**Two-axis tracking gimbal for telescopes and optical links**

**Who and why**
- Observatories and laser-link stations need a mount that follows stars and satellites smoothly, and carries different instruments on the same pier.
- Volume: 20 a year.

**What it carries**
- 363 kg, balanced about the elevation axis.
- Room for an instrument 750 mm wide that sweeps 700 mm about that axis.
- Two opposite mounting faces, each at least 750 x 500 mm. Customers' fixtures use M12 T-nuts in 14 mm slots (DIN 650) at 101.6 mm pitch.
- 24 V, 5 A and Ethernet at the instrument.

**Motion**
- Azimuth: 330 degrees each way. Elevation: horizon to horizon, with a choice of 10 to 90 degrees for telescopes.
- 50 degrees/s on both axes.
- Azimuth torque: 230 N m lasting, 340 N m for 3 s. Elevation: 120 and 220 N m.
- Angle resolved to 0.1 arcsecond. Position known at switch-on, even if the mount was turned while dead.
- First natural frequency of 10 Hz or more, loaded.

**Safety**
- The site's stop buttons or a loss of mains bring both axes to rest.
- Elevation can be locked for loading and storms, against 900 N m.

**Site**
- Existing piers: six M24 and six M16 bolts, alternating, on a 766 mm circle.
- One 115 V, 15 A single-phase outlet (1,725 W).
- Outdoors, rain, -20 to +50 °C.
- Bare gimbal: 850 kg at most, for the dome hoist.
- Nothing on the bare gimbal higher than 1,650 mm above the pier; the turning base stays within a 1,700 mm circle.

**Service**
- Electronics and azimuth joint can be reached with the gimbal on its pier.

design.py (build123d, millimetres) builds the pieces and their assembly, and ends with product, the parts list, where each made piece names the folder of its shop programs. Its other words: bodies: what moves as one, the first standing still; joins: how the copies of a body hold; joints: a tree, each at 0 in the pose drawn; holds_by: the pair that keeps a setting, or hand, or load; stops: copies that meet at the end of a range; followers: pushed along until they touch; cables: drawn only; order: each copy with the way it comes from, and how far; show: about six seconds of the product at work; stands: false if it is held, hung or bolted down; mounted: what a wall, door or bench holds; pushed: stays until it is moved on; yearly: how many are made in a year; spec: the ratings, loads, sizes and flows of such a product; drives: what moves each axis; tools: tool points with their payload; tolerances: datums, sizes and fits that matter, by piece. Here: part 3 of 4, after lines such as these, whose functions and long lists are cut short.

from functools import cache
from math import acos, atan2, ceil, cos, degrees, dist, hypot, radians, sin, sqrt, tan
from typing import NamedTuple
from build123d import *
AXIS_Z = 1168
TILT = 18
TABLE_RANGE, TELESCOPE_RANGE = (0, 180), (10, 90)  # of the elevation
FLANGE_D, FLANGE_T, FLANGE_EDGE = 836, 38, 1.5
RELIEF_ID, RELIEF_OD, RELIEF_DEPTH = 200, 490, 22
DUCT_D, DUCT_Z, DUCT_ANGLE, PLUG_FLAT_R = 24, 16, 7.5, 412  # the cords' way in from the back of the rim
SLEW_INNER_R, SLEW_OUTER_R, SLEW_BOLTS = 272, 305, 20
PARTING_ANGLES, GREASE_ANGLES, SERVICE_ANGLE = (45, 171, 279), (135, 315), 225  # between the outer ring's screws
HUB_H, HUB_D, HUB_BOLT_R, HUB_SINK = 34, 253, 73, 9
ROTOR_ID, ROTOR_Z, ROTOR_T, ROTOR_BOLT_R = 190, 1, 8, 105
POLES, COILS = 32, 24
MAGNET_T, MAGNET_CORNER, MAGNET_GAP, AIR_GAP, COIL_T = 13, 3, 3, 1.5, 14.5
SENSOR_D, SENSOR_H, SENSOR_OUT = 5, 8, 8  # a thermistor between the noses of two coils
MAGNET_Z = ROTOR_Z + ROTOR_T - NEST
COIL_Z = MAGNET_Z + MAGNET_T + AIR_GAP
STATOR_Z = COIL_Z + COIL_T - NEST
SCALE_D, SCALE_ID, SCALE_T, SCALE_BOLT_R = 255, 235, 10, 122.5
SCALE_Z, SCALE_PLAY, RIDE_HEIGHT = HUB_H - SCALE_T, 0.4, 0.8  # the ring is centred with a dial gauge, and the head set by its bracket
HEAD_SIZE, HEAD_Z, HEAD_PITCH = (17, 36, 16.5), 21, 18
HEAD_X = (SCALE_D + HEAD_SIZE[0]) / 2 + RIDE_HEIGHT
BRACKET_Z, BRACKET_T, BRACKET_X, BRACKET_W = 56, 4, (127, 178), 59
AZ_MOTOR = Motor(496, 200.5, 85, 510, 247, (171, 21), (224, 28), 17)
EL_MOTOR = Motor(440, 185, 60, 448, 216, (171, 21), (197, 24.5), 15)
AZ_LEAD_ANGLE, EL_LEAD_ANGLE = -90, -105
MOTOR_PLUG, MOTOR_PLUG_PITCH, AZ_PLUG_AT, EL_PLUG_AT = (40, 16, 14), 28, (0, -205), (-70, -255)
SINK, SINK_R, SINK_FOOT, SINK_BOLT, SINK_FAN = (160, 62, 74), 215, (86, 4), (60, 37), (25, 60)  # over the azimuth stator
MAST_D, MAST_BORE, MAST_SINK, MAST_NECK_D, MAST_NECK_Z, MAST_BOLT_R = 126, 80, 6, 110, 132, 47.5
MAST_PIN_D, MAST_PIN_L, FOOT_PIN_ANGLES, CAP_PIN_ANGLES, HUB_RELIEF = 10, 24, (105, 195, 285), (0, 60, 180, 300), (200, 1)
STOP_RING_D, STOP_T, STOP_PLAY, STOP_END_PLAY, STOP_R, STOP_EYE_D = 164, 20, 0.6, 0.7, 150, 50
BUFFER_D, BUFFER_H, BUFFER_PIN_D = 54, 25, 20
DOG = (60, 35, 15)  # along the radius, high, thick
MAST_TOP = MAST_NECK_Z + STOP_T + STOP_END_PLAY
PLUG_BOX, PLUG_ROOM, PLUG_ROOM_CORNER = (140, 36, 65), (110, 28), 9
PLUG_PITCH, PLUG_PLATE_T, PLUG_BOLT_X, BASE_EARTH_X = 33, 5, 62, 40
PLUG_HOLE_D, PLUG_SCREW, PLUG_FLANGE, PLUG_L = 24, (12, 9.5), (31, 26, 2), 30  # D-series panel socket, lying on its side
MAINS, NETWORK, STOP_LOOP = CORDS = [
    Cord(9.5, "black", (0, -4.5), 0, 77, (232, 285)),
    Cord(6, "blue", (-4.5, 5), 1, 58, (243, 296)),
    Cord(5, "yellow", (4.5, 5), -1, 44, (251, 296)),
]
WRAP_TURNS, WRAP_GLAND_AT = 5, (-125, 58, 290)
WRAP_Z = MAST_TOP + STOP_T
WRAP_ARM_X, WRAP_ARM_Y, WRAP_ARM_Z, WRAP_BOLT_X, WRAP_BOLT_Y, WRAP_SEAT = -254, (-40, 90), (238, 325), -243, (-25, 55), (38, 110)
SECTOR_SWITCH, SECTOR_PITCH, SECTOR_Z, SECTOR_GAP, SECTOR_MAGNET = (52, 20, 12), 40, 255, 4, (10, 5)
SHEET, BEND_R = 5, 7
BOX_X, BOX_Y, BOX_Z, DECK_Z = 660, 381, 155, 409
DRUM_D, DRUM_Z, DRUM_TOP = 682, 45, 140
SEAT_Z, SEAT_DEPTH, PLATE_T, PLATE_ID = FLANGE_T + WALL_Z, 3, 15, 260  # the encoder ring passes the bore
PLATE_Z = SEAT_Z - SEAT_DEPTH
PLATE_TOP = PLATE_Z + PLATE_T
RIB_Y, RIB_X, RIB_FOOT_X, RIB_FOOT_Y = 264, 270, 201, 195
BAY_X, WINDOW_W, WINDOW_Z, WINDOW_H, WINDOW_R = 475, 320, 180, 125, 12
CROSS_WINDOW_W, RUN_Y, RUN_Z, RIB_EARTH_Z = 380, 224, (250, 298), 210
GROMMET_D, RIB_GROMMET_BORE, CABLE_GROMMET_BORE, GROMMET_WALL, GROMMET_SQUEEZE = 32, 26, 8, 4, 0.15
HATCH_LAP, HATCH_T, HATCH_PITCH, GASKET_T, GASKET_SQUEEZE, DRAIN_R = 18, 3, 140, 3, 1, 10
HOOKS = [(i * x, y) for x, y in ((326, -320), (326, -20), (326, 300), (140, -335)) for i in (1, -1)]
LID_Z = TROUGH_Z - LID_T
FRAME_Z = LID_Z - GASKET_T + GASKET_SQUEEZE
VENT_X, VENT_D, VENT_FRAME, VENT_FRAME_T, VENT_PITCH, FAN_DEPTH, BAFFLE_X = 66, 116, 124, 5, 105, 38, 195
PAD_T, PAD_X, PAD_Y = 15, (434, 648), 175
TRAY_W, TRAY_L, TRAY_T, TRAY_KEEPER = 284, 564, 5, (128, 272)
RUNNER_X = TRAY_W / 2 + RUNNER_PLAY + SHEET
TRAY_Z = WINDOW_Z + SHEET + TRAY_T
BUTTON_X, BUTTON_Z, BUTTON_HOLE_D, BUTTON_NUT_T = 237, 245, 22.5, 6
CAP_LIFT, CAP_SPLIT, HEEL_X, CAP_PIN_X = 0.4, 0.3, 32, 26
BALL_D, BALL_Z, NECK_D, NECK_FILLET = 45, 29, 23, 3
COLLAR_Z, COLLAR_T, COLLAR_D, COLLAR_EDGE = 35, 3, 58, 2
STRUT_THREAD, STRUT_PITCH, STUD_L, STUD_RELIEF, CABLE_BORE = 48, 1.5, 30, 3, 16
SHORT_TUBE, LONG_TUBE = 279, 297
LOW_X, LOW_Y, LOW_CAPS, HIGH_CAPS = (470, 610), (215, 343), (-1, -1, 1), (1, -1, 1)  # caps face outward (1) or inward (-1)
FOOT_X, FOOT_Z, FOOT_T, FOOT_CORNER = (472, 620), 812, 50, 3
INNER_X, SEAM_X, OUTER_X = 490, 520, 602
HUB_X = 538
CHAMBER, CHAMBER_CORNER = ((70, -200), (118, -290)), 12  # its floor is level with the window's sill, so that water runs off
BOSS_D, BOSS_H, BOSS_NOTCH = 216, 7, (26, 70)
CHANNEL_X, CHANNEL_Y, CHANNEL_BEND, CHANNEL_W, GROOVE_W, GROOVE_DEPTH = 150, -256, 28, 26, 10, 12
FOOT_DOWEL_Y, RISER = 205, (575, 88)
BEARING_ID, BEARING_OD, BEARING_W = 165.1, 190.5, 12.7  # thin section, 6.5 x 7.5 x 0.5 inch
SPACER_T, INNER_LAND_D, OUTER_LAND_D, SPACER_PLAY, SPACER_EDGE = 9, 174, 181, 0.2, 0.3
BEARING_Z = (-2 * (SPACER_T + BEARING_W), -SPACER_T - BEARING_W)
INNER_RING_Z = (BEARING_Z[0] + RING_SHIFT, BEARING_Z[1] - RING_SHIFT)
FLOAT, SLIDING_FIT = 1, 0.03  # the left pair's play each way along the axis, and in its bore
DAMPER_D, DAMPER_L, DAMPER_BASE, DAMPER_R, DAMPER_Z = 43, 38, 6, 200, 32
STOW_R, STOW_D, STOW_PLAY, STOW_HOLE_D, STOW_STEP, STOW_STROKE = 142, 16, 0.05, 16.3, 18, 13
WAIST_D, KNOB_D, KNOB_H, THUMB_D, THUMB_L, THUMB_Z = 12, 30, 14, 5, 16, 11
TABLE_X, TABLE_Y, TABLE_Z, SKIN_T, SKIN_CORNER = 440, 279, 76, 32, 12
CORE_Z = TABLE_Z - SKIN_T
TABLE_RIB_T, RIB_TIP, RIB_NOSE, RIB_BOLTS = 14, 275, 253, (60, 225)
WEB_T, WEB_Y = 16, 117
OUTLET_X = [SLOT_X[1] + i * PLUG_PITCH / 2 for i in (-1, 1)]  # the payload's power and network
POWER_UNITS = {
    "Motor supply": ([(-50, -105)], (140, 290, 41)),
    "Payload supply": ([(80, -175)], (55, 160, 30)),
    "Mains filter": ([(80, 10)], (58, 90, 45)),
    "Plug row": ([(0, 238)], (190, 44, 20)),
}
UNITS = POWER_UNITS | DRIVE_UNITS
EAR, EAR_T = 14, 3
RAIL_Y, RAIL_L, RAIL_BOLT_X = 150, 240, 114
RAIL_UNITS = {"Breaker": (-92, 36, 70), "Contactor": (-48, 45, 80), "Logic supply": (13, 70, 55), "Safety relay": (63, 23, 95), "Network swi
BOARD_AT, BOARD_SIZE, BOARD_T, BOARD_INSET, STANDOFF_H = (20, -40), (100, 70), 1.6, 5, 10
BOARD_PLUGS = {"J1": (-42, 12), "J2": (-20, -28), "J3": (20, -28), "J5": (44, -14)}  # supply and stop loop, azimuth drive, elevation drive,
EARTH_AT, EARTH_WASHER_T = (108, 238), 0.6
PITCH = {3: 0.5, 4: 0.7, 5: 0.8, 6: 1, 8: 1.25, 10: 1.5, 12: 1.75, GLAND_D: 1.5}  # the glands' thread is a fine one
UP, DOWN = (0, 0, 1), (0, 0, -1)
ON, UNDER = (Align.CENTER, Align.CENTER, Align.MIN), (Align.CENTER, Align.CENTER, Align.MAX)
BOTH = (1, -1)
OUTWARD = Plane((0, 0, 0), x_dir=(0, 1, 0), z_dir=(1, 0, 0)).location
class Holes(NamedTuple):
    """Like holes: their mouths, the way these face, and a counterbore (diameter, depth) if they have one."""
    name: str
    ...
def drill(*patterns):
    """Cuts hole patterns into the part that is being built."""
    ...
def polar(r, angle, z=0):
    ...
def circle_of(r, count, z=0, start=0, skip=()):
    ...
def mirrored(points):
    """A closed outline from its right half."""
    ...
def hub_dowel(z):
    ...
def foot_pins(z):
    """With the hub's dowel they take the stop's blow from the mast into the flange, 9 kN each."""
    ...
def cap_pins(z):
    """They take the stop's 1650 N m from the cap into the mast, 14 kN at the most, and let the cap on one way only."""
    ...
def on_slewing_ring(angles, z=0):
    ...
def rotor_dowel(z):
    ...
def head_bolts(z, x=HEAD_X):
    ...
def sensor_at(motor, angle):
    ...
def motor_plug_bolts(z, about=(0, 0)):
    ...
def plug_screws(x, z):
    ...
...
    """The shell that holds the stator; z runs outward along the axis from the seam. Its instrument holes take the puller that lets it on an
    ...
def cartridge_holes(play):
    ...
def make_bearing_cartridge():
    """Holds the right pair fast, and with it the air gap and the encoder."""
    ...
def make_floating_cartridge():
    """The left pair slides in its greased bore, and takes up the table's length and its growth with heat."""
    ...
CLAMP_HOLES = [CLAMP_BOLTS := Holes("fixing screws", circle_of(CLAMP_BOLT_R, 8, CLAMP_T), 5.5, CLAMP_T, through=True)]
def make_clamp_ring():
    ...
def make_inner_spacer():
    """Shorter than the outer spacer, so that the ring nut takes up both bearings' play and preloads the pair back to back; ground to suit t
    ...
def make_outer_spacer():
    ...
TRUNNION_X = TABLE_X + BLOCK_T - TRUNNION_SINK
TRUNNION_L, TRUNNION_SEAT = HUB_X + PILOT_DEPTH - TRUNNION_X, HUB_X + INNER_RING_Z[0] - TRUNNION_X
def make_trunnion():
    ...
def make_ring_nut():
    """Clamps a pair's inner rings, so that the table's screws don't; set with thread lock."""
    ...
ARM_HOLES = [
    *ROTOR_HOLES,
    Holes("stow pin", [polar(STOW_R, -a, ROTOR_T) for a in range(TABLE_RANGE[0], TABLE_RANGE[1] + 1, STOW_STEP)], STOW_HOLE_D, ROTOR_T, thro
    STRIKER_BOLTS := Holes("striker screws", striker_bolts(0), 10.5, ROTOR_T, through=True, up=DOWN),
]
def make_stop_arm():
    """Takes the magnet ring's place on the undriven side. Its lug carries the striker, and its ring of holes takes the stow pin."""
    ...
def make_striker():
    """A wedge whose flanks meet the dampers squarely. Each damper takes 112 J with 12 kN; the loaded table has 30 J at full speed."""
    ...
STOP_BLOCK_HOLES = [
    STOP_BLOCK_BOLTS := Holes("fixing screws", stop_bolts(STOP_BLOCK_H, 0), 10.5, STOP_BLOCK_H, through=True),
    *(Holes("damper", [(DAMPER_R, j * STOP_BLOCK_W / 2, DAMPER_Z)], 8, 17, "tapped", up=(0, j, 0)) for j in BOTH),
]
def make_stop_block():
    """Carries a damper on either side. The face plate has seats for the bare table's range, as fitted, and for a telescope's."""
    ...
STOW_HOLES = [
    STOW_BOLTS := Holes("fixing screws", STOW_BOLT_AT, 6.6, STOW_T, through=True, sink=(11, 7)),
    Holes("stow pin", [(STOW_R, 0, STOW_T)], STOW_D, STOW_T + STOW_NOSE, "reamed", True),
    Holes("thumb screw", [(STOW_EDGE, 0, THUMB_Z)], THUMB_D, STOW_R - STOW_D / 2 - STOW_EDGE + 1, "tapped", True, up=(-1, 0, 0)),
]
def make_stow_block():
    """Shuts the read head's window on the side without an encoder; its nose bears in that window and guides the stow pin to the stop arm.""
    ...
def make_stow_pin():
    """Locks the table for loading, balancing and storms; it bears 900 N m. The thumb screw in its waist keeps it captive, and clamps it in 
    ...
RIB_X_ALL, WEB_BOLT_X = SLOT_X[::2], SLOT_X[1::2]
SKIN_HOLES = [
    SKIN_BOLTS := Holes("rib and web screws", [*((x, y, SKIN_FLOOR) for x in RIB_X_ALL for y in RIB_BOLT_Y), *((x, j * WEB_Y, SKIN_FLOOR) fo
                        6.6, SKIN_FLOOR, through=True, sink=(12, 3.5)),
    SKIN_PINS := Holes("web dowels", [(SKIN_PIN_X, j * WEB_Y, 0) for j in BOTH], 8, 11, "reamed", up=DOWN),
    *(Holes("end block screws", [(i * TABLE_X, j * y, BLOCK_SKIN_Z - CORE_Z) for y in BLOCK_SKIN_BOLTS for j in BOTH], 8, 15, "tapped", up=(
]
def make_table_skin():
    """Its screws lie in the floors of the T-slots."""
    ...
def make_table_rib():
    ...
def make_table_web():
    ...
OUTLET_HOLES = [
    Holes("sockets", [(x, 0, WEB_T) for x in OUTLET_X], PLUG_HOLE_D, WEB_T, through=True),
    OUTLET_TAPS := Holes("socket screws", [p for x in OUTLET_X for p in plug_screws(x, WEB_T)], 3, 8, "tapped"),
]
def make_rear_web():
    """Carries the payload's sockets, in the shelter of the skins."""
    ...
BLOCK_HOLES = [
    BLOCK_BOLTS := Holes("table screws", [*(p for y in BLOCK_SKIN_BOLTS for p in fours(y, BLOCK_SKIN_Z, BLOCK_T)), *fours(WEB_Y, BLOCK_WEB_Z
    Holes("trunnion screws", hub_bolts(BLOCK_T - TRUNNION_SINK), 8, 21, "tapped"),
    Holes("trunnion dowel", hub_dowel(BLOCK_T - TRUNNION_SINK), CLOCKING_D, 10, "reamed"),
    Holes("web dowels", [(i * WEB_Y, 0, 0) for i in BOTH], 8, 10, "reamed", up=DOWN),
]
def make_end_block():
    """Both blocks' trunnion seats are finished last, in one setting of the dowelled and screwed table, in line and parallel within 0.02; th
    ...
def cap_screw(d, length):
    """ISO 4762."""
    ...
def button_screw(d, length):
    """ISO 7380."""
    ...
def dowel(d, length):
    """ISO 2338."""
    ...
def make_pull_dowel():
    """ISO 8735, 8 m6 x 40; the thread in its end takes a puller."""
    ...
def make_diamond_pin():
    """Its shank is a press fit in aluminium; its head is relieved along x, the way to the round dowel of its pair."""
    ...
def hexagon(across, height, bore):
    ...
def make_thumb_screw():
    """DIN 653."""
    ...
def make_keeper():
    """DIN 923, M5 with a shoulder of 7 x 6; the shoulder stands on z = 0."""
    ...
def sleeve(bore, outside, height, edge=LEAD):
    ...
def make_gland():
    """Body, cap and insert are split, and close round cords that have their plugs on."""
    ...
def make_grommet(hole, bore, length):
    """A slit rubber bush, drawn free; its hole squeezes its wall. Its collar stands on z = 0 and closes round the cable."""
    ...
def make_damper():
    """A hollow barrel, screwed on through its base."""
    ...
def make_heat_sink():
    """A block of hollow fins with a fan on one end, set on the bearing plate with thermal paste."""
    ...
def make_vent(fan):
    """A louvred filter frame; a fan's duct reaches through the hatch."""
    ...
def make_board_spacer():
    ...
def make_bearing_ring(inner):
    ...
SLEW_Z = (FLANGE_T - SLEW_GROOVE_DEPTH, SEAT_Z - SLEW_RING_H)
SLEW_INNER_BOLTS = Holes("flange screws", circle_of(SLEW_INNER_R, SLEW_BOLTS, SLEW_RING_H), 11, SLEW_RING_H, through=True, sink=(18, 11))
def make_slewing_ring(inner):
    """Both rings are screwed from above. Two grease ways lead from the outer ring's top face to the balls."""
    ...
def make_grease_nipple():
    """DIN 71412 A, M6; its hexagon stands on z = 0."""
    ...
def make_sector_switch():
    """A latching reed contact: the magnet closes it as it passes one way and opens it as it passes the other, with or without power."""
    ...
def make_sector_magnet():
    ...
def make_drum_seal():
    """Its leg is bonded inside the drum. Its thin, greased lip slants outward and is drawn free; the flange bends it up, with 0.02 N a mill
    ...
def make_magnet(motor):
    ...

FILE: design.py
def make_coil(motor):
    with BuildPart() as coil:
        extrude(Pos(-motor.coil_in[0], 0) * coil_outline(motor), COIL_T, UP)
        extrude(Pos(-motor.coil_in[0], 0) * coil_outline(motor, -motor.winding), COIL_T, UP, mode=Mode.SUBTRACT)
    return coil.part


def make_thermistor():
    with BuildPart() as sensor:
        Cylinder(SENSOR_D / 2, SENSOR_H, align=ON)
    return sensor.part


SCALE_BOLTS = Holes("fixing screws", circle_of(SCALE_BOLT_R, 12, SCALE_T, 15), 3.4, SCALE_T, through=True)


def make_encoder_ring():
    with BuildPart() as ring:
        revolve(ring_section(SCALE_ID, SCALE_D, SCALE_T), Axis.Z)
        drill(SCALE_BOLTS)
    return ring.part


HEAD_TAPS = Holes("bracket screws", head_bolts(HEAD_SIZE[2], 0), 3, 9, "tapped")


def make_read_head():
    with BuildPart() as head:
        Box(*HEAD_SIZE, align=ON)
        chamfer(head.edges().filter_by(Axis.Z), 1.5)
        drill(HEAD_TAPS)
    return head.part


MOTOR_PLUG_BOLTS = Holes("fixing screws", motor_plug_bolts(MOTOR_PLUG[2]), 4.5, MOTOR_PLUG[2], through=True)


def make_motor_plug():
    """The winding's leads enter its side; the motor cable plugs into its top."""
    with BuildPart() as plug:
        Box(*MOTOR_PLUG, align=ON)
        fillet(plug.edges().filter_by(Axis.Z), 3)
        drill(MOTOR_PLUG_BOLTS)
    return plug.part


def make_panel_socket():
    """D-series socket; its flange stands on z = 0."""
    with BuildPart() as socket:
        Box(*PLUG_FLANGE, align=ON)
        Cylinder(PLUG_HOLE_D / 2 - 0.2, PLUG_L, align=UNDER)
        drill(Holes("plug", [(0, 0, PLUG_FLANGE[2])], 20, 18), Holes("screws", plug_screws(0, PLUG_FLANGE[2]), 3.2, PLUG_FLANGE[2]))
    return socket.part


def make_unit(name):
    """A case on a base with two ears, with a terminal strip on top at each end."""
    w, length, h = UNITS[name][1]
    with BuildPart() as unit:
        Box(w, length, h, align=ON)
        chamfer(unit.edges().group_by(Axis.Z)[-1], 1.5)
        Box(w, length + 2 * EAR, EAR_T, align=ON)
        with Locations(*((0, j * (length / 2 - 10), h) for j in BOTH)):
            Box(w - 12, 12, 10, align=ON)
        drill(Holes("screws", unit_bolts(name, EAR_T), 4.5, EAR_T))
    return unit.part


def make_rail():
    """Top-hat rail, EN 60715, 35 x 7.5."""
    with BuildPart() as rail:
        with BuildSketch(Plane.YZ):
            Polygon(*mirrored([(13.5, 0), (13.5, 6.5), (17.5, 6.5), (17.5, 7.5), (12.5, 7.5), (12.5, 1)]), align=None)
        extrude(amount=RAIL_L / 2, both=True)
        drill(Holes("screws", [(i * RAIL_BOLT_X, 0, 1) for i in BOTH], 4.5, 1))
    return rail.part


def make_rail_unit(name):
    """A stepped case that clips on the rail."""
    _, w, h = RAIL_UNITS[name]
    with BuildPart() as unit:
        with BuildSketch(Plane.YZ):
            Polygon(*mirrored([(17.5, 7.5), (17.5, 6.5), (16.8, 6.5), (17.8, 3), (45, 3), (45, h - 20), (22.5, h - 20), (22.5, h)]), align=None)
        extrude(amount=w / 2, both=True)
    return unit.part


def make_stop_button():
    """22 mm mushroom button with its collar and contact block; the wall lies under z = 0."""
    with BuildPart() as button:
        revolve(section([(0, -45), (11, -45), (11, 0), (15, 0), (15, 10), (10, 10), (10, 18), (20, 18), (20, 26), (13, 31), (0, 32)]), Axis.Z)
    return button.part


# ================================================================ places
def turn(angle):
    return Rot(Z=angle)


def lift(z):
    return Pos(0, 0, z)


def flip(z):
    return Location((0, 0, z), (180, 0, 0))


SIDES = [turn(0), turn(180)]  # right, left
UPRIGHT = Plane.XZ.location
TABLE = Location((0, 0, AXIS_Z), (-TILT, 0, 0))
HOUSINGS = [lift(AXIS_Z) * side * OUTWARD for side in SIDES]
SHAFTS = [TABLE * side * OUTWARD for side in SIDES]
HUBS = [lift(FLANGE_T) * turn(90), *(shaft * lift(HUB_X) for shaft in SHAFTS)]  # azimuth, right, left
JOINTS = [lift(FLANGE_T) * turn(90), *(housing * lift(HUB_X) for housing in HOUSINGS)]
FEET = [side * Pos(FOOT_MID, 0, FOOT_Z) for side in SIDES]
SKINS = [TABLE * lift(CORE_Z), TABLE * flip(-CORE_Z)]
POWER_TRAY, DRIVE_TRAY = (Pos(i * BAY_X, 0, TRAY_Z - TRAY_T) for i in (-1, 1))
BELLY_ENDS = [side * turn(90) * Location((0, -BOX_X, BOX_Z), (-degrees(END_SLOPE), 0, 0)) for side in SIDES]
HATCHES = [Location((x, BOX_Y + GASKET_T - GASKET_SQUEEZE, z), (-90, 0, 0)) for x, z in WINDOWS]
FILTERS, FANS = ([HATCHES[k] * Pos(i * VENT_X, 0, HATCH_T) for k in hatches for i in BOTH] for hatches in ((0, 2), (1,)))
CROSS_RIBS = [Pos(i * RIB_X - SHEET / 2, 0, 0) * OUTWARD for i in (-1, 1)]
RUNNERS = [Pos(i * BAY_X, 0, WINDOW_Z) * side * Pos(-RUNNER_X, 0, 0) for i in (-1, 1) for side in SIDES]
HEAT_SINKS = [lift(PLATE_TOP) * sink for sink in SINKS]
MOTOR_PLUGS = [turn(90) * Pos(*AZ_PLUG_AT, PLATE_TOP), HOUSINGS[0] * Pos(*EL_PLUG_AT, SEAM_X)]
WRAP_GLAND = Pos(WRAP_GLAND_AT) * turn(180) * OUTWARD * lift(SHEET)
SECTOR = Pos(WRAP_GLAND_AT[0], 0, SECTOR_Z) * OUTWARD
PLUG_SEAT = turn(90) * PLUG_FLAT
PLUG_PLATE = PLUG_SEAT * lift(PLUG_BOX[2])
EARTH_STUDS = [POWER_TRAY * Pos(*EARTH_AT, TRAY_T), *BOX_EARTH.seats(CROSS_RIBS[0]), *BASE_EARTH.seats(turn(90))]  # tray, box and base, each on bare metal
MAST_CAP, WRAP_TRAY = (lift(z) * turn(-90) for z in (MAST_TOP, WRAP_Z))
STOP_BLOCKS = [HOUSINGS[1] * turn(a) * lift(SEAM_X) for a in stop_angles(TABLE_RANGE)]
DAMPERS = [holes.seats(block)[0] for holes, block in zip(STOP_BLOCK_HOLES[1:], STOP_BLOCKS)]
STOW = HOUSINGS[1] * lift(OUTER_X)
FRONT_WEB, REAR_WEB = (TABLE * Location((0, j * WEB_Y - WEB_T / 2, 0), (-90, 0, 0)) for j in (-1, 1))
BUTTON = Location((-BUTTON_X, BOX_Y, BUTTON_Z), (-90, 0, 0))


class Strut(NamedTuple):
    """Centres of its two balls, and the way along x that each socket's cap faces."""
    low: Vector
    high: Vector
    low_cap: int
    high_cap: int

    @property
    def way(self):
        return (self.high - self.low).normalized()

    @property
    def hand(self):
        """1 if it leans toward its deck socket's -y."""
        return self.low_cap * (1 if self.low.Y > 0 else -1)

    def along(self, distance, way=1):
        return Plane(self.low + self.way * distance, z_dir=self.way * way).location

    def sockets(self):
        return [Plane(self.low - (0, 0, BALL_Z), (self.low_cap, 0, 0), UP).location, Plane(self.high + (0, 0, BALL_Z), (self.high_cap, 0, 0), DOWN).location]


def struts(kinds):
    return [Strut(Vector(i * LOW_SOCKETS[k][0], j * LOW_SOCKETS[k][1], DECK_Z + BALL_Z), Vector(i * HIGH_SOCKETS[k][0], j * HIGH_SOCKETS[k][1], FOOT_Z - BALL_Z),
                  i * LOW_CAPS[k], i * HIGH_CAPS[k]) for i in BOTH for k in kinds for j in BOTH]


BRACES, CORNERS = struts([0]), struts([1, 2])
STRUTS = BRACES + CORNERS
TUBE_Z = COLLAR_Z + COLLAR_T
TUBE_LENGTHS = [LONG_TUBE] * len(BRACES) + [SHORT_TUBE] * len(CORNERS)
DECK_SOCKETS, FOOT_SOCKETS = zip(*(strut.sockets() for strut in STRUTS))
DECK_GROMMETS = [Pos(strut.low.X, strut.low.Y) * flip(DECK_Z - SHEET - PAD_T) for strut in BRACES]
RISER_GROMMETS = [Pos(i * RISER[0], j * RISER[1], AXIS_Z + CHAMBER[1][1]) for i in BOTH for j in BOTH]


def unit_places(name):
    tray = POWER_TRAY if name in POWER_UNITS else DRIVE_TRAY
    return [tray * Pos(x, y, TRAY_T) for x, y in UNITS[name][0]]


def rail_place(name):
    return POWER_TRAY * Pos(RAIL_UNITS[name][0], RAIL_Y, TRAY_T)


if __name__ == "__main__":
    hub, bracket, spacer, trunnion, block = make_hub(), make_head_bracket(), make_inner_spacer(), make_trunnion(), make_end_block()
    deck, pad, long_rib, cross_rib, runner, hatch, baffle = make_deck(), make_deck_pad(), make_long_rib(), make_cross_rib(), make_tray_runner(), make_hatch(), make_baffle()
    belly_side, belly_end, skin, table_rib, deck_socket, deck_cap = make_belly_side(), make_belly_end(), make_table_skin(), make_table_rib(), make_deck_socket(), make_deck_socket_cap()
    brace, corner, ball_end, lock_ring, socket, cap = make_brace_tube(), make_corner_tube(), make_ball_end(), make_lock_ring(), make_socket(), make_socket_cap()
    foot, face_plate, housing, ring_nut, clamp, stop_block = make_foot_plate(), make_face_plate(), make_housing(), make_ring_nut(), make_clamp_ring(), make_stop_block()
    outer_spacer, inner_ring, outer_ring, scale, head = make_outer_spacer(), make_bearing_ring(True), make_bearing_ring(False), make_encoder_ring(), make_read_head()
    az_magnet, el_magnet, az_coil, el_coil = make_magnet(AZ_MOTOR), make_magnet(EL_MOTOR), make_coil(AZ_MOTOR), make_coil(EL_MOTOR)
    buffer, damper, board_spacer, drive, relay = sleeve(BUFFER_PIN_D + 0.1, BUFFER_D, BUFFER_H), make_damper(), make_board_spacer(), make_unit("Servo drive"), make_unit("Shorting relay")
    gland, diamond_pin, motor_plug, panel_socket = make_gland(), make_diamond_pin(), make_motor_plug(), make_panel_socket()
    heat_sink, air_filter, fan, rib_grommet = make_heat_sink(), make_vent(False), make_vent(True), make_grommet(GROMMET_D, RIB_GROMMET_BORE, SHEET + 1)
    deck_grommet, riser_grommet = (make_grommet(hole, CABLE_GROMMET_BORE, 6) for hole in (GROMMET_D, CABLE_BORE))

    buffer_at, clamp_places = turn(90) * Pos(STOP_R, 0, MAST_NECK_Z), [frame * lift(play - SPACER_T) for frame, play in zip(JOINTS[1:], (0, FLOAT))]
    thermistor, keeper, earth_washer, gasket = make_thermistor(), make_keeper(), sleeve(5.3, 10, EARTH_WASHER_T, 0.1), make_hatch_gasket()
    nipple, lid_hook, mirrored_cap, pull_dowel = make_grease_nipple(), make_lid_hook(), make_mirrored_deck_socket_cap(), make_pull_dowel()
    assembly = Compound(children=[
        turn(90) * make_floor_flange(),  # Floor flange-1
        lift(SLEW_Z[0]) * turn(90) * make_slewing_ring(True),  # Slewing inner ring-1
        lift(SLEW_Z[1]) * turn(90) * make_slewing_ring(False),  # Slewing outer ring-1
        *[place * cap_screw(10, 50) for place in SLEW_INNER_BOLTS.seats(lift(SLEW_Z[0]) * turn(90))],  # Inner ring screw
        *[turn(90) * Pos(p) * cap_screw(10, 30) for p in circle_of(SLEW_OUTER_R, SLEW_BOLTS, PLATE_TOP)],  # Outer ring screw
        *[turn(90) * Pos(p) * nipple for p in on_slewing_ring(GREASE_ANGLES, PLATE_TOP)],  # Grease nipple
        lift(FLANGE_T) * make_drum_seal(),  # Drum seal-1
        HUBS[0] * lift(-MAST_SINK) * make_mast(),  # Mast-1
        HUBS[0] * Pos(hub_dowel(-14)[0]) * dowel(8, 30),  # Mast dowel-1
        *[frame * Pos(p) * dowel(MAST_PIN_D, MAST_PIN_L) for frame, pins in ((HUBS[0] * lift(-MAST_SINK), foot_pins), (MAST_CAP, cap_pins)) for p in pins(-MAST_PIN_L / 2)],  # Mast pin
        *[place * cap_screw(8, 45) for place in HUB_BOLTS.seats(HUBS[0])],  # Azimuth hub screw
        lift(MAST_NECK_Z) * turn(90) * make_stop_ring(),  # Stop ring-1
        buffer_at * lift(-BUFFER_H) * dowel(BUFFER_PIN_D, STOP_T + 2 * BUFFER_H),  # Buffer pin-1
        *[buffer_at * lift(z) * buffer for z in (-BUFFER_H, STOP_T)],  # Azimuth buffer
        MAST_CAP * make_mast_cap(),  # Mast cap-1
        *[place * cap_screw(8, 35) for place in MAST_CAP_BOLTS.seats(MAST_CAP)],  # Mast cap screw
        *[place * gland for place in (lift(WRAP_Z), WRAP_GLAND)],  # Cord gland
        WRAP_TRAY * make_wrap_tray(),  # Wrap tray-1
        *[place * button_screw(5, 12) for place in WRAP_TRAY_BOLTS.seats(WRAP_TRAY)],  # Wrap tray screw
        WRAP_TRAY * SECTOR_SEAT * make_sector_magnet(),  # Sector magnet-1
        SECTOR * make_sector_switch(),  # Sector switch-1
        *[place * lift(SECTOR_SWITCH[2] - 5) * cap_screw(4, 12) for place in SECTOR_TAPS.seats()],  # Sector switch screw
        *[place * rib_grommet for frame in CROSS_RIBS for place in RIB_GROMMETS.seats(frame)],  # Rib grommet
        PLUG_SEAT * make_plug_box(),  # Plug box-1
        PLUG_PLATE * make_plug_plate(),  # Plug plate-1
        *[place * cap_screw(6, 80) for place in PLUG_PLATE_BOLTS.seats(PLUG_PLATE)],  # Plug plate screw
        PLUG_PLATE * Pos(MAINS.side * PLUG_PITCH, 0, PLUG_PLATE_T) * panel_socket,  # Mains inlet-1
        PLUG_PLATE * Pos(STOP_LOOP.side * PLUG_PITCH, 0, PLUG_PLATE_T) * panel_socket,  # Stop loop socket-1
        *[place * panel_socket for place in (PLUG_PLATE * Pos(NETWORK.side * PLUG_PITCH, 0, PLUG_PLATE_T), REAR_WEB * Pos(OUTLET_X[1], 0, WEB_T))],  # Network socket
        REAR_WEB * Pos(OUTLET_X[0], 0, WEB_T) * panel_socket,  # Payload socket-1
        *[place * lift(PLUG_FLANGE[2]) * cap_screw(3, 8) for place in (*PLUG_TAPS.seats(PLUG_PLATE), *OUTLET_TAPS.seats(REAR_WEB))],  # Plug screw
        # hubs, motors and encoders
        *[frame * hub for frame in HUBS],  # Hub
        *[place * cap_screw(8, 30) for frame in HUBS for place in HUB_KEEPERS.seats(frame)],  # Keeper screw
        *[place * cap_screw(6, 25) for frame in HUBS for place in ROTOR_BOLTS.seats(frame)],  # Rotor screw
        *[frame * Pos(rotor_dowel(ROTOR_Z)[0]) * dowel(6, 16) for frame in HUBS],  # Rotor dowel
        HUBS[0] * lift(ROTOR_Z) * make_azimuth_rotor(),  # Azimuth rotor-1
        HUBS[1] * lift(ROTOR_Z) * make_elevation_rotor(),  # Elevation rotor-1
        HUBS[2] * lift(ROTOR_Z) * make_stop_arm(),  # Stop arm-1
        *[HUBS[0] * turn(360 * k / POLES) * Pos(AZ_MOTOR.magnet_r, 0, MAGNET_Z) * az_magnet for k in range(POLES)],  # Azimuth magnet
        *[HUBS[1] * turn(360 * k / POLES) * Pos(EL_MOTOR.magnet_r, 0, MAGNET_Z) * el_magnet for k in range(POLES)],  # Elevation magnet
        JOINTS[0] * lift(STATOR_Z) * make_azimuth_stator(),  # Azimuth stator-1
        JOINTS[1] * lift(STATOR_Z) * make_elevation_stator(),  # Elevation stator-1
        *[JOINTS[0] * turn(a) * Pos(AZ_MOTOR.coil_in[0], 0, COIL_Z) * az_coil for a in COIL_ANGLES],  # Azimuth coil
        *[JOINTS[1] * turn(a) * Pos(EL_MOTOR.coil_in[0], 0, COIL_Z) * el_coil for a in COIL_ANGLES],  # Elevation coil
        *[place * cap_screw(6, 16) for place in AZ_STATOR_BOLTS.seats(JOINTS[0] * lift(STATOR_Z))],  # Azimuth stator screw
        *[place * cap_screw(6, 20) for place in EL_STATOR_BOLTS.seats(JOINTS[1] * lift(STATOR_Z))],  # Elevation stator screw
        HUBS[2] * lift(ROTOR_Z + ROTOR_T) * make_striker(),  # Striker-1
        *[place * cap_screw(10, 25) for place in STRIKER_BOLTS.seats(HUBS[2] * lift(ROTOR_Z))],  # Striker screw
        *[place * heat_sink for place in HEAT_SINKS],  # Heat sink
        *[place * cap_screw(4, 12) for frame in HEAT_SINKS for place in SINK_BOLTS.seats(frame)],  # Heat sink screw
        *[frame * Pos(sensor_at(motor, a)) * thermistor for frame, motor, a in zip(JOINTS, (AZ_MOTOR, EL_MOTOR), (AZ_LEAD_ANGLE, EL_LEAD_ANGLE))],  # Thermistor
        *[place * motor_plug for place in MOTOR_PLUGS],  # Motor plug
        *[place * cap_screw(4, 25) for frame in MOTOR_PLUGS for place in MOTOR_PLUG_BOLTS.seats(frame)],  # Motor plug screw
        *[frame * lift(SCALE_Z) * scale for frame in HUBS[:2]],  # Encoder ring
        *[place * cap_screw(3, 16) for frame in HUBS[:2] for place in SCALE_BOLTS.seats(frame * lift(SCALE_Z))],  # Encoder ring screw
        *[frame * Pos(HEAD_X, 0, HEAD_Z) * head for frame in JOINTS[:2]],  # Encoder read head
        *[frame * lift(BRACKET_Z) * bracket for frame in JOINTS[:2]],  # Head bracket
        *[place * cap_screw(3, 25) for frame in JOINTS[:2] for place in HEAD_BOLTS.seats(frame * lift(BRACKET_Z))],  # Read head screw
        *[place * cap_screw(4, 10) for frame in JOINTS[:2] for place in BRACKET_BOLTS.seats(frame * lift(BRACKET_Z))],  # Bracket screw
        # base box
        lift(DRUM_Z) * make_drum(),  # Drum-1
        lift(PLATE_Z) * turn(90) * make_bearing_plate(),  # Bearing plate-1
        *[side * Location((0, -BOX_Y, BOX_Z), (-degrees(SIDE_SLOPE), 0, 0)) * belly_side for side in SIDES],  # Belly side
        *[place * belly_end for place in BELLY_ENDS],  # Belly end
        Pos(0, SHEET - BOX_Y, 0) * UPRIGHT * make_front_wall(),  # Front wall-1
        Pos(0, BOX_Y, 0) * UPRIGHT * make_back_wall(),  # Back wall-1
        *[side * Pos(BOX_X, 0, DECK_Z) * deck for side in SIDES],  # Deck
        lift(FRAME_Z - SHEET) * make_trough(),  # Trough-1
        lift(LID_Z) * make_trough_lid(),  # Trough lid-1
        *[Pos(x - SHEET / 2, y, LID_Z) * OUTWARD * lid_hook for x, y in HOOKS],  # Lid hook
        lift(LID_Z - GASKET_T) * make_lid_gasket(),  # Lid gasket-1
        *[place * button_screw(5, 12) for place in LID_BOLTS.seats(lift(LID_Z))],  # Lid screw
        *[side * place * pad for side in SIDES for place in (Pos(PAD_X[0], PAD_Y, DECK_Z - SHEET - PAD_T), Pos(PAD_X[0], -PAD_Y, 0) * flip(DECK_Z - SHEET))],  # Deck pad
        *[side * Pos(0, RIB_Y + SHEET / 2, 0) * UPRIGHT * long_rib for side in SIDES],  # Long rib
        *[place * cross_rib for place in CROSS_RIBS],  # Cross rib
        lift(WRAP_ARM_Z[1] - SHEET - PAD_T) * make_wrap_seat(),  # Wrap seat-1
        lift(0) * make_wrap_bracket(),  # Wrap bracket-1
        *[place * cap_screw(6, 16) for place in WRAP_BOLTS.seats()],  # Wrap bracket screw
        Pos(-DOG[2] / 2, -(PLATE_ID + DOG[0]) / 2, PLATE_TOP) * OUTWARD * make_stop_dog(),  # Stop dog-1
        *[Pos(i * BAFFLE_X - SHEET / 2, 0, 0) * OUTWARD * baffle for i in BOTH],  # Baffle
        *[place * runner for place in RUNNERS],  # Tray runner
        *[place * hatch for place in HATCHES],  # Hatch
        *[place * lift(-GASKET_T) * gasket for place in HATCHES],  # Hatch gasket
        *[place * button_screw(5, 10) for frame in HATCHES for place in HATCH_BOLTS.seats(frame)],  # Hatch screw
        *[place * air_filter for place in FILTERS],  # Air filter
        *[place * fan for place in FANS],  # Filter fan
        *[place * cap_screw(3, 8) for frame in HATCHES for place in VENT_TAPS.seats(frame * lift(VENT_FRAME_T))],  # Vent screw
        BUTTON * make_stop_button(),  # Stop button-1
        BUTTON * lift(-SHEET - BUTTON_NUT_T) * hexagon(27, BUTTON_NUT_T, 22),  # Button nut-1
        # electrics
        POWER_TRAY * make_power_tray(),  # Power tray-1
        DRIVE_TRAY * make_drive_tray(),  # Drive tray-1
        *[place * cap_screw(5, 10) for tray in (POWER_TRAY, DRIVE_TRAY) for place in TRAY_BOLTS.seats(tray)],  # Tray screw
        *[tray * Pos(at) * keeper for tray in (POWER_TRAY, DRIVE_TRAY) for at in KEEPERS],  # Tray keeper
        unit_places("Motor supply")[0] * make_unit("Motor supply"),  # Motor supply-1
        unit_places("Payload supply")[0] * make_unit("Payload supply"),  # Payload supply-1
        unit_places("Mains filter")[0] * make_unit("Mains filter"),  # Mains filter-1
        unit_places("Plug row")[0] * make_unit("Plug row"),  # Plug row-1
        *[place * drive for place in unit_places("Servo drive")],  # Servo drive
        unit_places("Braking resistor")[0] * make_unit("Braking resistor"),  # Braking resistor-1
        *[place * relay for place in unit_places("Shorting relay")],  # Shorting relay
        *[place * Pos(p) * cap_screw(4, 8) for name in UNITS for place in unit_places(name) for p in unit_bolts(name, EAR_T)],  # Unit screw
        POWER_TRAY * Pos(0, RAIL_Y, TRAY_T) * make_rail(),  # Mounting rail-1
        *[POWER_TRAY * Pos(i * RAIL_BOLT_X, RAIL_Y, TRAY_T + 1) * cap_screw(4, 6) for i in BOTH],  # Rail screw
        rail_place("Breaker") * make_rail_unit("Breaker"),  # Breaker-1
        rail_place("Logic supply") * make_rail_unit("Logic supply"),  # Logic supply-1
        rail_place("Safety relay") * make_rail_unit("Safety relay"),  # Safety relay-1
        rail_place("Contactor") * make_rail_unit("Contactor"),  # Contactor-1
        rail_place("Network switch") * make_rail_unit("Network switch"),  # Network switch-1
        *[place * earth_washer for place in EARTH_STUDS],  # Earth washer
        *[place * lift(EARTH_WASHER_T) * cap_screw(5, 8) for place in EARTH_STUDS],  # Earth stud
        *[DRIVE_TRAY * Pos(p) * board_spacer for p in board_bolts(TRAY_T, BOARD_AT)],  # Board spacer
        DRIVE_TRAY * Pos(*BOARD_AT, TRAY_T + STANDOFF_H) * make_interface_board(),  # Interface board-1
        *[DRIVE_TRAY * Pos(p) * cap_screw(3, 8) for p in board_bolts(TRAY_T + STANDOFF_H + BOARD_T, BOARD_AT)],  # Board screw
        # struts
        *[strut.along(TUBE_Z) * brace for strut in BRACES],  # Brace tube
        *[strut.along(TUBE_Z) * corner for strut in CORNERS],  # Corner tube
        *[place * ball_end for strut in STRUTS for place in (strut.along(0), strut.along((strut.high - strut.low).length, -1))],  # Ball end
        *[strut.along(TUBE_Z + length) * lock_ring for strut, length in zip(STRUTS, TUBE_LENGTHS)],  # Lock ring
        *[place * socket for place in FOOT_SOCKETS],  # Socket
        *[place * cap for place in FOOT_SOCKETS],  # Socket cap
        *[place * Pos(CAP_PIN_X, 0) * dowel(8, 16) for place in FOOT_SOCKETS],  # Cap dowel
        *[place * deck_socket for place in DECK_SOCKETS],  # Deck socket
        *[place * deck_cap for place, strut in zip(DECK_SOCKETS, STRUTS) if strut.hand > 0],  # Deck socket cap
        *[place * mirrored_cap for place, strut in zip(DECK_SOCKETS, STRUTS) if strut.hand < 0],  # Mirrored deck socket cap
        *[place * Pos(deck_cap_pin(0, strut.hand)) * pull_dowel for place, strut in zip(DECK_SOCKETS, STRUTS)],  # Deck cap dowel
        *[place * cap_screw(8, 50) for frame, strut in zip(DECK_SOCKETS, STRUTS) for holes in (DECK_SOCKET_BOLTS, deck_cap_holes(strut.hand)[0]) for place in holes.seats(frame)],  # Deck screw
        *[place * deck_grommet for place in DECK_GROMMETS],  # Deck grommet
        *[place * riser_grommet for place in RISER_GROMMETS],  # Riser grommet
        *[frame * foot for frame in FEET],  # Foot plate
        *[place * cap_screw(8, 60) for frame in FEET for place in FOOT_SOCKET_BOLTS.seats(frame)],  # Socket screw
        *[place * cap_screw(10, 50) for frame in FEET for place in FOOT_BOLTS.seats(frame)],  # Foot screw
        *[side * Pos(*FOOT_DOWELS[0], FOOT_Z + FOOT_T - 11) * dowel(8, 20) for side in SIDES],  # Foot dowel
        *[side * Pos(*FOOT_DOWELS[1], FOOT_Z + FOOT_T - 11) * turn(90) * diamond_pin for side in SIDES],  # Foot diamond pin
        # housings
        *[frame * lift(INNER_X) * face_plate for frame in HOUSINGS],  # Face plate
        *[frame * lift(SEAM_X) * housing for frame in HOUSINGS],  # Housing
        *[place * cap_screw(6, 35) for frame in HOUSINGS for place in RIM_BOLTS.seats(frame * lift(INNER_X))],  # Housing screw
        *[frame * Pos(seam_dowels(SEAM_X - 11)[0]) * dowel(8, 20) for frame in HOUSINGS],  # Seam dowel
        *[frame * Pos(seam_dowels(SEAM_X - 11)[1]) * diamond_pin for frame in HOUSINGS],  # Seam diamond pin
        HOUSINGS[0] * lift(INNER_X) * make_bearing_cartridge(),  # Bearing cartridge-1
        HOUSINGS[1] * lift(INNER_X) * make_floating_cartridge(),  # Floating cartridge-1
        *[place * cap_screw(6, 20) for frame, play in zip(HOUSINGS, (0, FLOAT)) for place in cartridge_holes(play)[0].seats(frame * lift(INNER_X))],  # Cartridge screw
        *[frame * lift(z) * inner_ring for frame in HUBS[1:] for z in INNER_RING_Z],  # Bearing inner ring
        *[frame * lift(z) * outer_ring for frame in JOINTS[1:] for z in BEARING_Z],  # Bearing outer ring
        *[frame * lift(INNER_RING_Z[0] + BEARING_W) * spacer for frame in HUBS[1:]],  # Inner spacer
        *[frame * lift(INNER_RING_Z[1] + BEARING_W) * ring_nut for frame in HUBS[1:]],  # Ring nut
        *[frame * lift(BEARING_Z[0] + BEARING_W) * outer_spacer for frame in JOINTS[1:]],  # Outer spacer
        *[place * clamp for place in clamp_places],  # Clamp ring
        *[place * button_screw(5, 12) for frame in clamp_places for place in CLAMP_BOLTS.seats(frame)],  # Clamp ring screw
        *[frame * lift(TRUNNION_X) * trunnion for frame in SHAFTS],  # Trunnion
        *[frame * Pos(hub_dowel(z)[0]) * dowel(8, 20) for frame in SHAFTS for z in (TRUNNION_X - 9.5, TRUNNION_X + TRUNNION_L - 10.5)],  # Trunnion dowel
        *[place * cap_screw(8, 110) for frame in HUBS[1:] for place in HUB_BOLTS.seats(frame)],  # Trunnion screw
        *[place * stop_block for place in STOP_BLOCKS],  # Stop block
        *[place * cap_screw(10, 65) for frame in STOP_BLOCKS for place in STOP_BLOCK_BOLTS.seats(frame)],  # Stop block screw
        *[place * damper for place in DAMPERS],  # Elevation buffer
        *[place * lift(DAMPER_BASE) * cap_screw(8, 20) for place in DAMPERS],  # Buffer screw
        STOW * make_stow_block(),  # Stow block-1
        *[place * cap_screw(6, 20) for place in STOW_BOLTS.seats(STOW)],  # Stow block screw
        STOW * Pos(STOW_R, 0) * make_stow_pin(),  # Stow pin-1
        STOW * Location((STOW_R - WAIST_D / 2 - THUMB_L, 0, THUMB_Z), (0, -90, 0)) * make_thumb_screw(),  # Thumb screw-1
        # table
        *[frame * skin for frame in SKINS],  # Table skin
        *[TABLE * Pos(x - TABLE_RIB_T / 2, 0, 0) * OUTWARD * table_rib for x in RIB_X_ALL],  # Table rib
        FRONT_WEB * make_table_web(),  # Table web-1
        REAR_WEB * make_rear_web(),  # Rear web-1
        *[place * button_screw(6, 16) for frame in SKINS for place in SKIN_BOLTS.seats(frame)],  # Skin screw
        *[frame * Pos(SKIN_PINS.at[0]) * lift(-10) * dowel(8, 20) for frame in SKINS],  # Skin dowel
        *[frame * Pos(SKIN_PINS.at[1]) * lift(-10) * turn(90) * diamond_pin for frame in SKINS],  # Skin diamond pin
        *[frame * lift(TABLE_X) * block for frame in SHAFTS],  # End block
        *[place * cap_screw(8, 40) for frame in SHAFTS for place in BLOCK_BOLTS.seats(frame * lift(TABLE_X))],  # End block screw
        *[frame * Pos(WEB_Y, 0, TABLE_X - 10.5) * dowel(8, 20) for frame in SHAFTS],  # End block dowel
        *[frame * Pos(-WEB_Y, 0) * flip(TABLE_X + 9.5) * diamond_pin for frame in SHAFTS],  # End block diamond pin
    ])


# ================================================================ cables
def lead(points, d, body="fork"):
    """Points and directions along a cable that is laid through the given corners."""
    corners = [Vector(p) for p in points]
    ways = [(b - a).normalized() for a, b in zip(corners, corners[1:])]
    marks = [(corners[0], ways[0])]
    for corner, before, after in zip(corners[1:], ways, ways[1:]):
        back = 3.2 * d * tan(radians(before.get_angle(after)) / 2)
        marks += [(corner - before * back, before), (corner + after * back, after)] if back > 0.5 else [(corner, after)]
    marks.append((corners[-1], ways[-1]))
    return [[body, list(p), list(way)] for p, way in marks]


def cable(d, colour, *points, body="fork"):
    return {"d": d, "finish": f"{colour} rubber", "through": lead(points, d, body)}


def over(start, end, z, *via):
    """Corners of a lead that rises from one terminal and drops on to another."""
    return [start, (start[0], start[1], z), *((x, y, z) for x, y in via), (end[0], end[1], z), end]


def strip(name, end, across=0, which=0):
    """A terminal of a unit on a tray: end is -1 for its front strip, 1 for its rear one."""
    _, length, h = UNITS[name][1]
    return tuple((unit_places(name)[which] * Pos(across, end * (length / 2 - 10), h + 10)).position)


def clip(name, end, across=0):
    """A terminal on a shoulder of a unit on the rail."""
    return tuple((rail_place(name) * Pos(across, end * 35, RAIL_UNITS[name][2] - 20)).position)


def header(name):
    x, y = BOARD_PLUGS[name]
    return tuple((DRIVE_TRAY * Pos(BOARD_AT[0] + x, BOARD_AT[1] + y, TRAY_T + STANDOFF_H + BOARD_T)).position)


def stud(k):
    return tuple((EARTH_STUDS[k] * lift(5)).position)


def drop(end, z, *via):
    """The last corners of a lead that comes down on a terminal from the height z."""
    return [*((x, y, z) for x, y in via), (*end[:2], z), end]

def wrap(cord, *onward):
    """A moulded coil cord from its socket through duct and mast to the wrap bracket, and on through the left rib.
    The three coils lie one inside the other in the wrap tray. Their lower halves count to the base and their upper halves to the fork"""
    (u, v), (low, high), (x, y, z) = cord.seat, cord.z, WRAP_GLAND_AT
    socket, lane, level = cord.side * PLUG_PITCH, cord.side * (DUCT_D / 2 - 4.5), DUCT_Z - (0 if cord.side else 6)
    inlet = [(socket, 0, PLUG_BOX[2] + PLUG_PLATE_T - PLUG_L), (socket, 0, 28), *((lane, level - FLANGE_T / 2, s) for s in (12, -RELIEF_ID))]
    out, off, way = degrees(atan2(v, u)), hypot(u, v), -cord.side * (DUCT_D / 2 - 3.5)
    bend = sqrt(2 * cord.r * (cord.r + off)) - cord.r - off
    through = lead([*((PLUG_SEAT * Pos(p)).position for p in inlet), (way, RELIEF_ID / 2 + 25, level), (way, MAST_BORE, level), (u, v, level), (u, v, low - bend)], cord.d, "base")
    centre = Vector(polar(off + bend, out, low)) + polar(bend, out + 90)
    first = degrees(atan2(centre.Y, centre.X))
    through += [["base", list(centre + polar(bend, a)), list(polar(1, a + 90))] for a in (out - 90, out - 90 + (first - out + 90) % 360 / 2)]
    sweep = 360 * WRAP_TURNS + (270 - first) % 360 - 180
    steps = ceil(sweep / 90)
    for k in range(steps + 1):
        a = first + sweep * k / steps
        through.append(["base" if k < steps / 2 else "fork", list(polar(cord.r, a, low + (high - low) * k / steps)), list(polar(1, a + 90, (high - low) / radians(sweep) / cord.r))])
    corners = [(x + 20, y, z), (x - 65, y, z), (35 - RIB_X, RUN_Y, RUN_Z[0]), (-RIB_X - 45, RUN_Y, RUN_Z[0])]
    return {"d": cord.d, "finish": f"{cord.colour} rubber", "through": through + lead([*(Vector(p) + (-u, -u, v) for p in corners), *onward], cord.d)}


def across(y, z):
    """From bay to bay through the upper grommets."""
    return [(i * (RIB_X + 25), RUN_Y + y, RUN_Z[1] + z) for i in (-1, 1)]


def up_the_brace(i, j, z):
    """From the height z under a deck through grommet, brace, foot plate and riser into a housing's cable chamber."""
    strut = BRACES[2 * (i < 0) + (j < 0)]
    low, high = strut.low - strut.way * 20, strut.high + strut.way * 20
    return [(strut.low.X, strut.low.Y, z), (strut.low.X, strut.low.Y, DECK_Z - 12), tuple(low), tuple(high), (i * RISER[0], j * RISER[1], FOOT_Z + FOOT_T - 4)]


def to_the_table(d, colour, j, outlet, z, *start):
    """Up a left brace and the housing, through the trunnion, where it twists with the elevation, and on to a socket in the rear web."""
    x, y = -(HUB_X + HUB_H + BOSS_H - 0.7), 5 * j
    fork = [*start, *up_the_brace(-1, j, z), (-RISER[0], j * RISER[1], AXIS_Z - 268), (x, y, AXIS_Z - 140), (x, y, AXIS_Z), (-HUB_X, y, AXIS_Z)]
    table = [(TABLE * Pos(p)).position for p in ((-TABLE_X + 15, y, 0), (outlet, y, 0), (outlet, WEB_Y + WEB_T / 2 - PLUG_L, 0))]
    return {"d": d, "finish": f"{colour} rubber", "through": lead(fork, d) + lead(table, d, "table")}


def winding(frame, motor, feed):
    """A star winding: three leads along the corners feed to the stator's rim, links that put every third coil in series, the star point,
    and the thermistor's pair."""
    (x, r), first = motor.coil_out, degrees(atan2(feed[-1][1], feed[-1][0]))
    coils = sorted((a - first) % 360 + first for a in COIL_ANGLES)
    level = [STATOR_Z - 2 - 3 * (k % 3) for k in range(COILS)]

    def tag(k, end):
        return (turn(coils[k]) * Pos(x, 0) * Pos(polar(r, 20 * end, level[k]))).position

    def rim(start, end, z):
        steps = round((end - start) / 7.5)
        return [polar(x + r + 2.5, start + (end - start) * k / steps, z) for k in range(1, steps)]

    def wire(k, *corners):
        return cable(2.4, ("brown", "black", "grey")[k % 3], *((frame * Pos(p)).position for p in corners))

    return [
        *(wire(k, *(Vector(p) + (2.5 * (k - 1), 0, 0) for p in (*feed, (*feed[-1][:2], level[k]))), *rim(first, coils[k], level[k]), tag(k, -1)) for k in range(3)),
        *(wire(k, tag(k, 1), *rim(coils[k], coils[k + 3], level[k]), tag(k + 3, -1)) for k in range(COILS - 3)),
        *(wire(k, tag(k, 1), *rim(coils[k], coils[k + 1], level[k]), polar(x + r + 2.5, coils[k + 1], level[k + 1]), tag(k + 1, 1)) for k in (COILS - 3, COILS - 2)),
        cable(1.5, "white", *((frame * Pos(p)).position for p in (*(Vector(p) + (0, 0, 3) for p in feed), (*feed[-1][:2], STATOR_Z - SENSOR_H - 3), sensor_at(motor, first)))),
    ]


def on_plug(k):
    return tuple((MOTOR_PLUGS[k] * lift(MOTOR_PLUG[2])).position)


def on_sink(k, side):
    return tuple((HEAT_SINKS[k] * Pos((SINK[0] + SINK_FAN[0]) / 2, 20 * side, SINK[2] - 2)).position)


def on_fan(k, side):
    return tuple((FANS[k] * Pos(10 * side, 0, -FAN_DEPTH)).position)


def on_seat(x, y, z):
    return (PLUG_SEAT * Pos(x, y, z)).position


GROOVE_X, HEAD_MID, SECTOR_X = OUTER_X - 7, HEAD_Z + HEAD_SIZE[2] / 2, WRAP_GLAND_AT[0] + SECTOR_SWITCH[2] / 2
LEAD_HOLE = polar(AZ_MOTOR.bolt_r - 1, AZ_LEAD_ANGLE)
AZ_LEAD_Z, EL_LEAD_Z = PLATE_TOP - FLANGE_T + MOTOR_PLUG[2] / 2, SEAM_X - HUB_X + MOTOR_PLUG[2] / 2
AZ, EL = 0, 1  # the two servo drives and their shorting relays

# Rails and what they feed:
#   115 V AC, 15 A: inlet > coil cord > plug row > breaker > filter > contactor > motor supply; filter > logic supply and payload supply
#   Earth: inlet > stud on the flange; coil cord > plug row > filter > stud on the power tray > stud on the box. Only 48 V and less goes up to the housings.
#   48 V DC, 27.8 A at the most from the motor supply, by its set limit: both servo drives (azimuth 20 A, 30 A peak; elevation 15 A, 27 A peak), braking resistor on the azimuth drive's chopper
#   24 V DC, 4 A from the logic supply: safety relay, contactor coil, network switch, six fans (1.4 A), and through the control cable the drives' logic, shorting relays and interface board
#   24 V DC, 5 A from the payload supply: payload socket on the table
#   5 V from each drive: its BiSS read head. The winding thermistors run in the motor cables, and on from the drives to the interface board.
#   Stop loop, two channels: the site's fixed stop buttons and door switches (socket on the flange > coil cord), the button on the box and the board's relay > safety relay >
#   the drives' stop inputs, then after 1.5 s their torque-off inputs and the contactor. Without torque or mains the shorting relays drop, and the windings brake both axes.
#   Network: socket > coil cord > switch > azimuth drive > elevation drive; switch > socket on the table.
#   5 V from the interface board: the sector switch, which flips as the azimuth passes 0. Switch and encoder together give the angle within the 660 degrees, however the dead fork was turned.
#   The board hands that to the drives over RS-485, and opens the stop loop if the azimuth runs toward a stop or if switch and count disagree.
# Every cable that leaves a tray, except the sector switch's, is plugged in at its hatch end. The motor cables' contacts are crimped, and go into their plugs' shells once they are drawn in.
CABLES = [
    wrap(MAINS, (-370, 238, 275), *drop(strip("Plug row", 1, -60), 275, (-490, 238))),
    wrap(NETWORK, (-345, RUN_Y + 4, 275), *drop(clip("Network switch", 1, 9), 275)),
    wrap(STOP_LOOP, *drop(clip("Safety relay", 1, 8), 286, (-345, 205), (-380, 165))),
    cable(3, "green", on_seat(0, 8, PLUG_BOX[2] + PLUG_PLATE_T - PLUG_L), on_seat(0, 10, 28), on_seat(BASE_EARTH_X, 10, 28), on_seat(BASE_EARTH_X, 0, 17), stud(2), body="base"),
    # on the power tray
    cable(8, "black", *over(strip("Plug row", -1, -60), clip("Breaker", 1, -9), 272)),
    cable(8, "black", *over(clip("Breaker", -1, -9), strip("Mains filter", -1, -10), 280)),
    cable(8, "black", *over(strip("Mains filter", 1, -15), clip("Contactor", -1, 10), 280)),
    cable(8, "black", *over(clip("Contactor", 1, -10), strip("Motor supply", 1, -8), 292)),
    cable(4, "black", *over(strip("Mains filter", 1, 0), clip("Logic supply", -1, 8), 264)),
    cable(4, "black", *over(strip("Mains filter", 1, 10), strip("Payload supply", 1, 10), 264)),
    cable(3, "green", *over(strip("Mains filter", 1, 19), stud(0), 256, (-355, 80), (-355, 205))),
    cable(12, "red", *over(strip("Motor supply", -1, 55), strip("Plug row", -1, 5), 291)),
    cable(7, "red", *over(strip("Payload supply", -1, 15), strip("Plug row", -1, 80), 262, (-345, -200), (-345, 190))),
    cable(3, "red", *over(clip("Logic supply", -1, 22), clip("Safety relay", -1), 280)),
    cable(3, "red", *over(clip("Logic supply", -1, 30), clip("Network switch", -1), 253, (-422, 97), (-391, 97))),
    cable(3, "red", *over(clip("Safety relay", 1, -10), clip("Contactor", 1, 15), 278)),
    # from the power tray to the box, the fans, the drive tray and the table
    cable(3, "green", Vector(stud(0)) + (3, 0, 0), Vector(stud(0)) + (3, 0, 25), (-320, RUN_Y, RIB_EARTH_Z + 10), (-295, RUN_Y, RIB_EARTH_Z), stud(1)),
    cable(5, "yellow", (-BUTTON_X, BOX_Y - 45, BUTTON_Z), (-BUTTON_X, 300, BUTTON_Z), (-420, 300, 283), *drop(clip("Safety relay", 1, 2), 283, (-420, 215))),
    cable(3, "red", *drop(clip("Logic supply", 1, 10), 252, (-330, 207), (-452, 207))[::-1], (-305, RUN_Y - 9, RUN_Z[0] - 3), (25 - RIB_X, RUN_Y - 9, RUN_Z[0] - 3), *drop(on_sink(1, -1), 200, (25 - RIB_X, 170))),
    *(cable(3, "red", *over(on_sink(k, 1), on_sink((k + 1) % 4, -1), 195, polar(235, 90 * (k + 1))[:2])) for k in (1, 2, 3)),
    cable(3, "red", *drop(on_sink(0, 1), 195)[::-1], (130, 235, 195), (on_fan(0, 1)[0], 300, on_fan(0, 1)[2]), on_fan(0, 1)),
    cable(3, "red", on_fan(0, -1), Vector(on_fan(0, -1)) - (0, 15, 0), Vector(on_fan(1, 1)) - (0, 15, 0), on_fan(1, 1)),
    cable(12, "red", *drop(strip("Plug row", 1, 5), 293)[::-1], (-360, RUN_Y, 293), *across(0, -5), (340, RUN_Y, 293), *drop(strip("Servo drive", 1, -30), 293)),
    cable(7, "grey", *drop(clip("Safety relay", 1, -4), 310)[::-1], *across(-6, 5.5), *drop(strip("Servo drive", 1, -12), 310, (380, 215))),
    cable(6, "blue", *drop(clip("Network switch", 1), 320)[::-1], *across(3, 7.5), *drop(strip("Servo drive", 1), 320, (390, 230))),
    to_the_table(7, "red", 1, OUTLET_X[0], 335, *drop(strip("Plug row", 1, 70), 335)[::-1]),
    to_the_table(6, "blue", -1, OUTLET_X[1], 335, *drop(clip("Network switch", 1, -9), 335)[::-1]),
    # on the drive tray
    cable(8, "red", *over(strip("Servo drive", -1, 34), strip("Servo drive", -1, -18, EL), 280)),
    cable(5, "grey", *over(strip("Servo drive", -1, 22), strip("Servo drive", -1, -6, EL), 292)),
    cable(5, "blue", *over(strip("Servo drive", 1, 36), strip("Servo drive", 1, -34, EL), 270)),
    cable(5, "grey", *over(strip("Servo drive", -1, 2), header("J1"), 272)),
    cable(5, "grey", *over(strip("Servo drive", -1, 12), header("J2"), 280)),
    cable(5, "grey", *over(strip("Servo drive", -1, 8, EL), header("J3"), 272)),
    cable(4, "white", *over(strip("Servo drive", -1, -34), strip("Braking resistor", 1), 268)),
    *(cable(8, "orange", *over(strip("Servo drive", -1, side, k), strip("Shorting relay", 1, 0, k), 280)) for k, side in ((AZ, -14), (EL, 30))),
    # from the drive tray to the sector switch, the motors and the read heads
    cable(4, "grey", *drop(header("J5"), 262, (345, BOARD_AT[1] + BOARD_PLUGS["J5"][1]))[::-1], (345, 190, 245), (320, RUN_Y + 7, RUN_Z[0] + 4), (SECTOR_X, RUN_Y + 7, RUN_Z[0] + 4), (SECTOR_X, SECTOR_SWITCH[0] / 2, SECTOR_Z)),
    cable(10, "orange", *drop(strip("Servo drive", 1, 12), 283, (410, 245))[::-1], (335, RUN_Y, RUN_Z[0] - 4), (RIB_X - 40, RUN_Y, RUN_Z[0] - 4), *drop(on_plug(0), RUN_Z[0] - 4)),
    cable(4.5, "black", (HEAD_SIZE[1] / 2, HEAD_X, FLANGE_T + HEAD_MID), (35, HEAD_X, FLANGE_T + HEAD_MID), (35, HEAD_X, PLATE_TOP + 3), (35, RUN_Y, PLATE_TOP + 3), (35, RUN_Y, RUN_Z[0] + 7),
          (320, RUN_Y, RUN_Z[0] + 7), *drop(strip("Servo drive", 1, 25), 270, (345, 155), (420, 155))),
    cable(8, "orange", *drop(strip("Servo drive", 1, 28, EL), 330)[::-1], *up_the_brace(1, -1, 330), (RISER[0], -RISER[1], on_plug(1)[2]), (SEAM_X + 25, *on_plug(1)[1:]), on_plug(1)),
    cable(4.5, "black", *drop(strip("Servo drive", 1, 0, EL), 330)[::-1], *up_the_brace(1, 1, 330), (RISER[0], RISER[1], AXIS_Z - 274), (RISER[0] - 12, 48, AXIS_Z - 262),
          (GROOVE_X, 48, AXIS_Z + CHANNEL_Y), (GROOVE_X, CHANNEL_X - 14, AXIS_Z + CHANNEL_Y), (GROOVE_X, CHANNEL_X, AXIS_Z + CHANNEL_Y + 14), (GROOVE_X, CHANNEL_X, AXIS_Z - 34),
          (HUB_X + HEAD_MID, HEAD_X - 6, AXIS_Z - 33), (HUB_X + HEAD_MID, HEAD_X - 6, AXIS_Z - HEAD_SIZE[1] / 2)),
    *winding(JOINTS[0], AZ_MOTOR, [(AZ_PLUG_AT[0], AZ_PLUG_AT[1] - MOTOR_PLUG[1] / 2, AZ_LEAD_Z), (*LEAD_HOLE[:2], AZ_LEAD_Z)]),
    *winding(JOINTS[1], EL_MOTOR, [(EL_PLUG_AT[0], EL_PLUG_AT[1] + MOTOR_PLUG[1] / 2, EL_LEAD_Z), polar(EL_MOTOR.stator_d / 2 + 6, EL_LEAD_ANGLE, EL_LEAD_Z)]),
]


# ================================================================ product
def copies(name, count, batch=0):
    """Names of one batch of copies: batch 0 is the first count of them, batch 1 the next."""
    return [f"{name}-{batch * count + k + 1}" for k in range(count)]


def made(name, material, finish, **more):
    return {name: {"folder": name.lower().replace(" ", "_"), "material": material, "finish": finish, **more}}


def bought(name, what, finish=None, grams=None, **more):
    return {name: {"bought": what, **({"finish": finish} if finish else {}), **({"grams": grams} if grams else {}), **more}}


def thread(male, d, pitch, start, end):
    return {"male": male, "d": d, "pitch": pitch, "from": list(start), "to": list(end)}


def taps(holes):
    return [thread(False, holes.d, PITCH[holes.d], p, Vector(p) - Vector(holes.up) * holes.depth) for p in holes.at]


def strut_thread(male, start, end):
    return thread(male, STRUT_THREAD, STRUT_PITCH, (0, 0, start), (0, 0, end))


def put(names, way=None, travel=60):
    return {"put": [names] if isinstance(names, str) else names, **({"from": list(way), "travel": travel} if way else {})}


def carry(names, *moves):
    return {"put": [names] if isinstance(names, str) else names, "path": [list(move) for move in moves]}
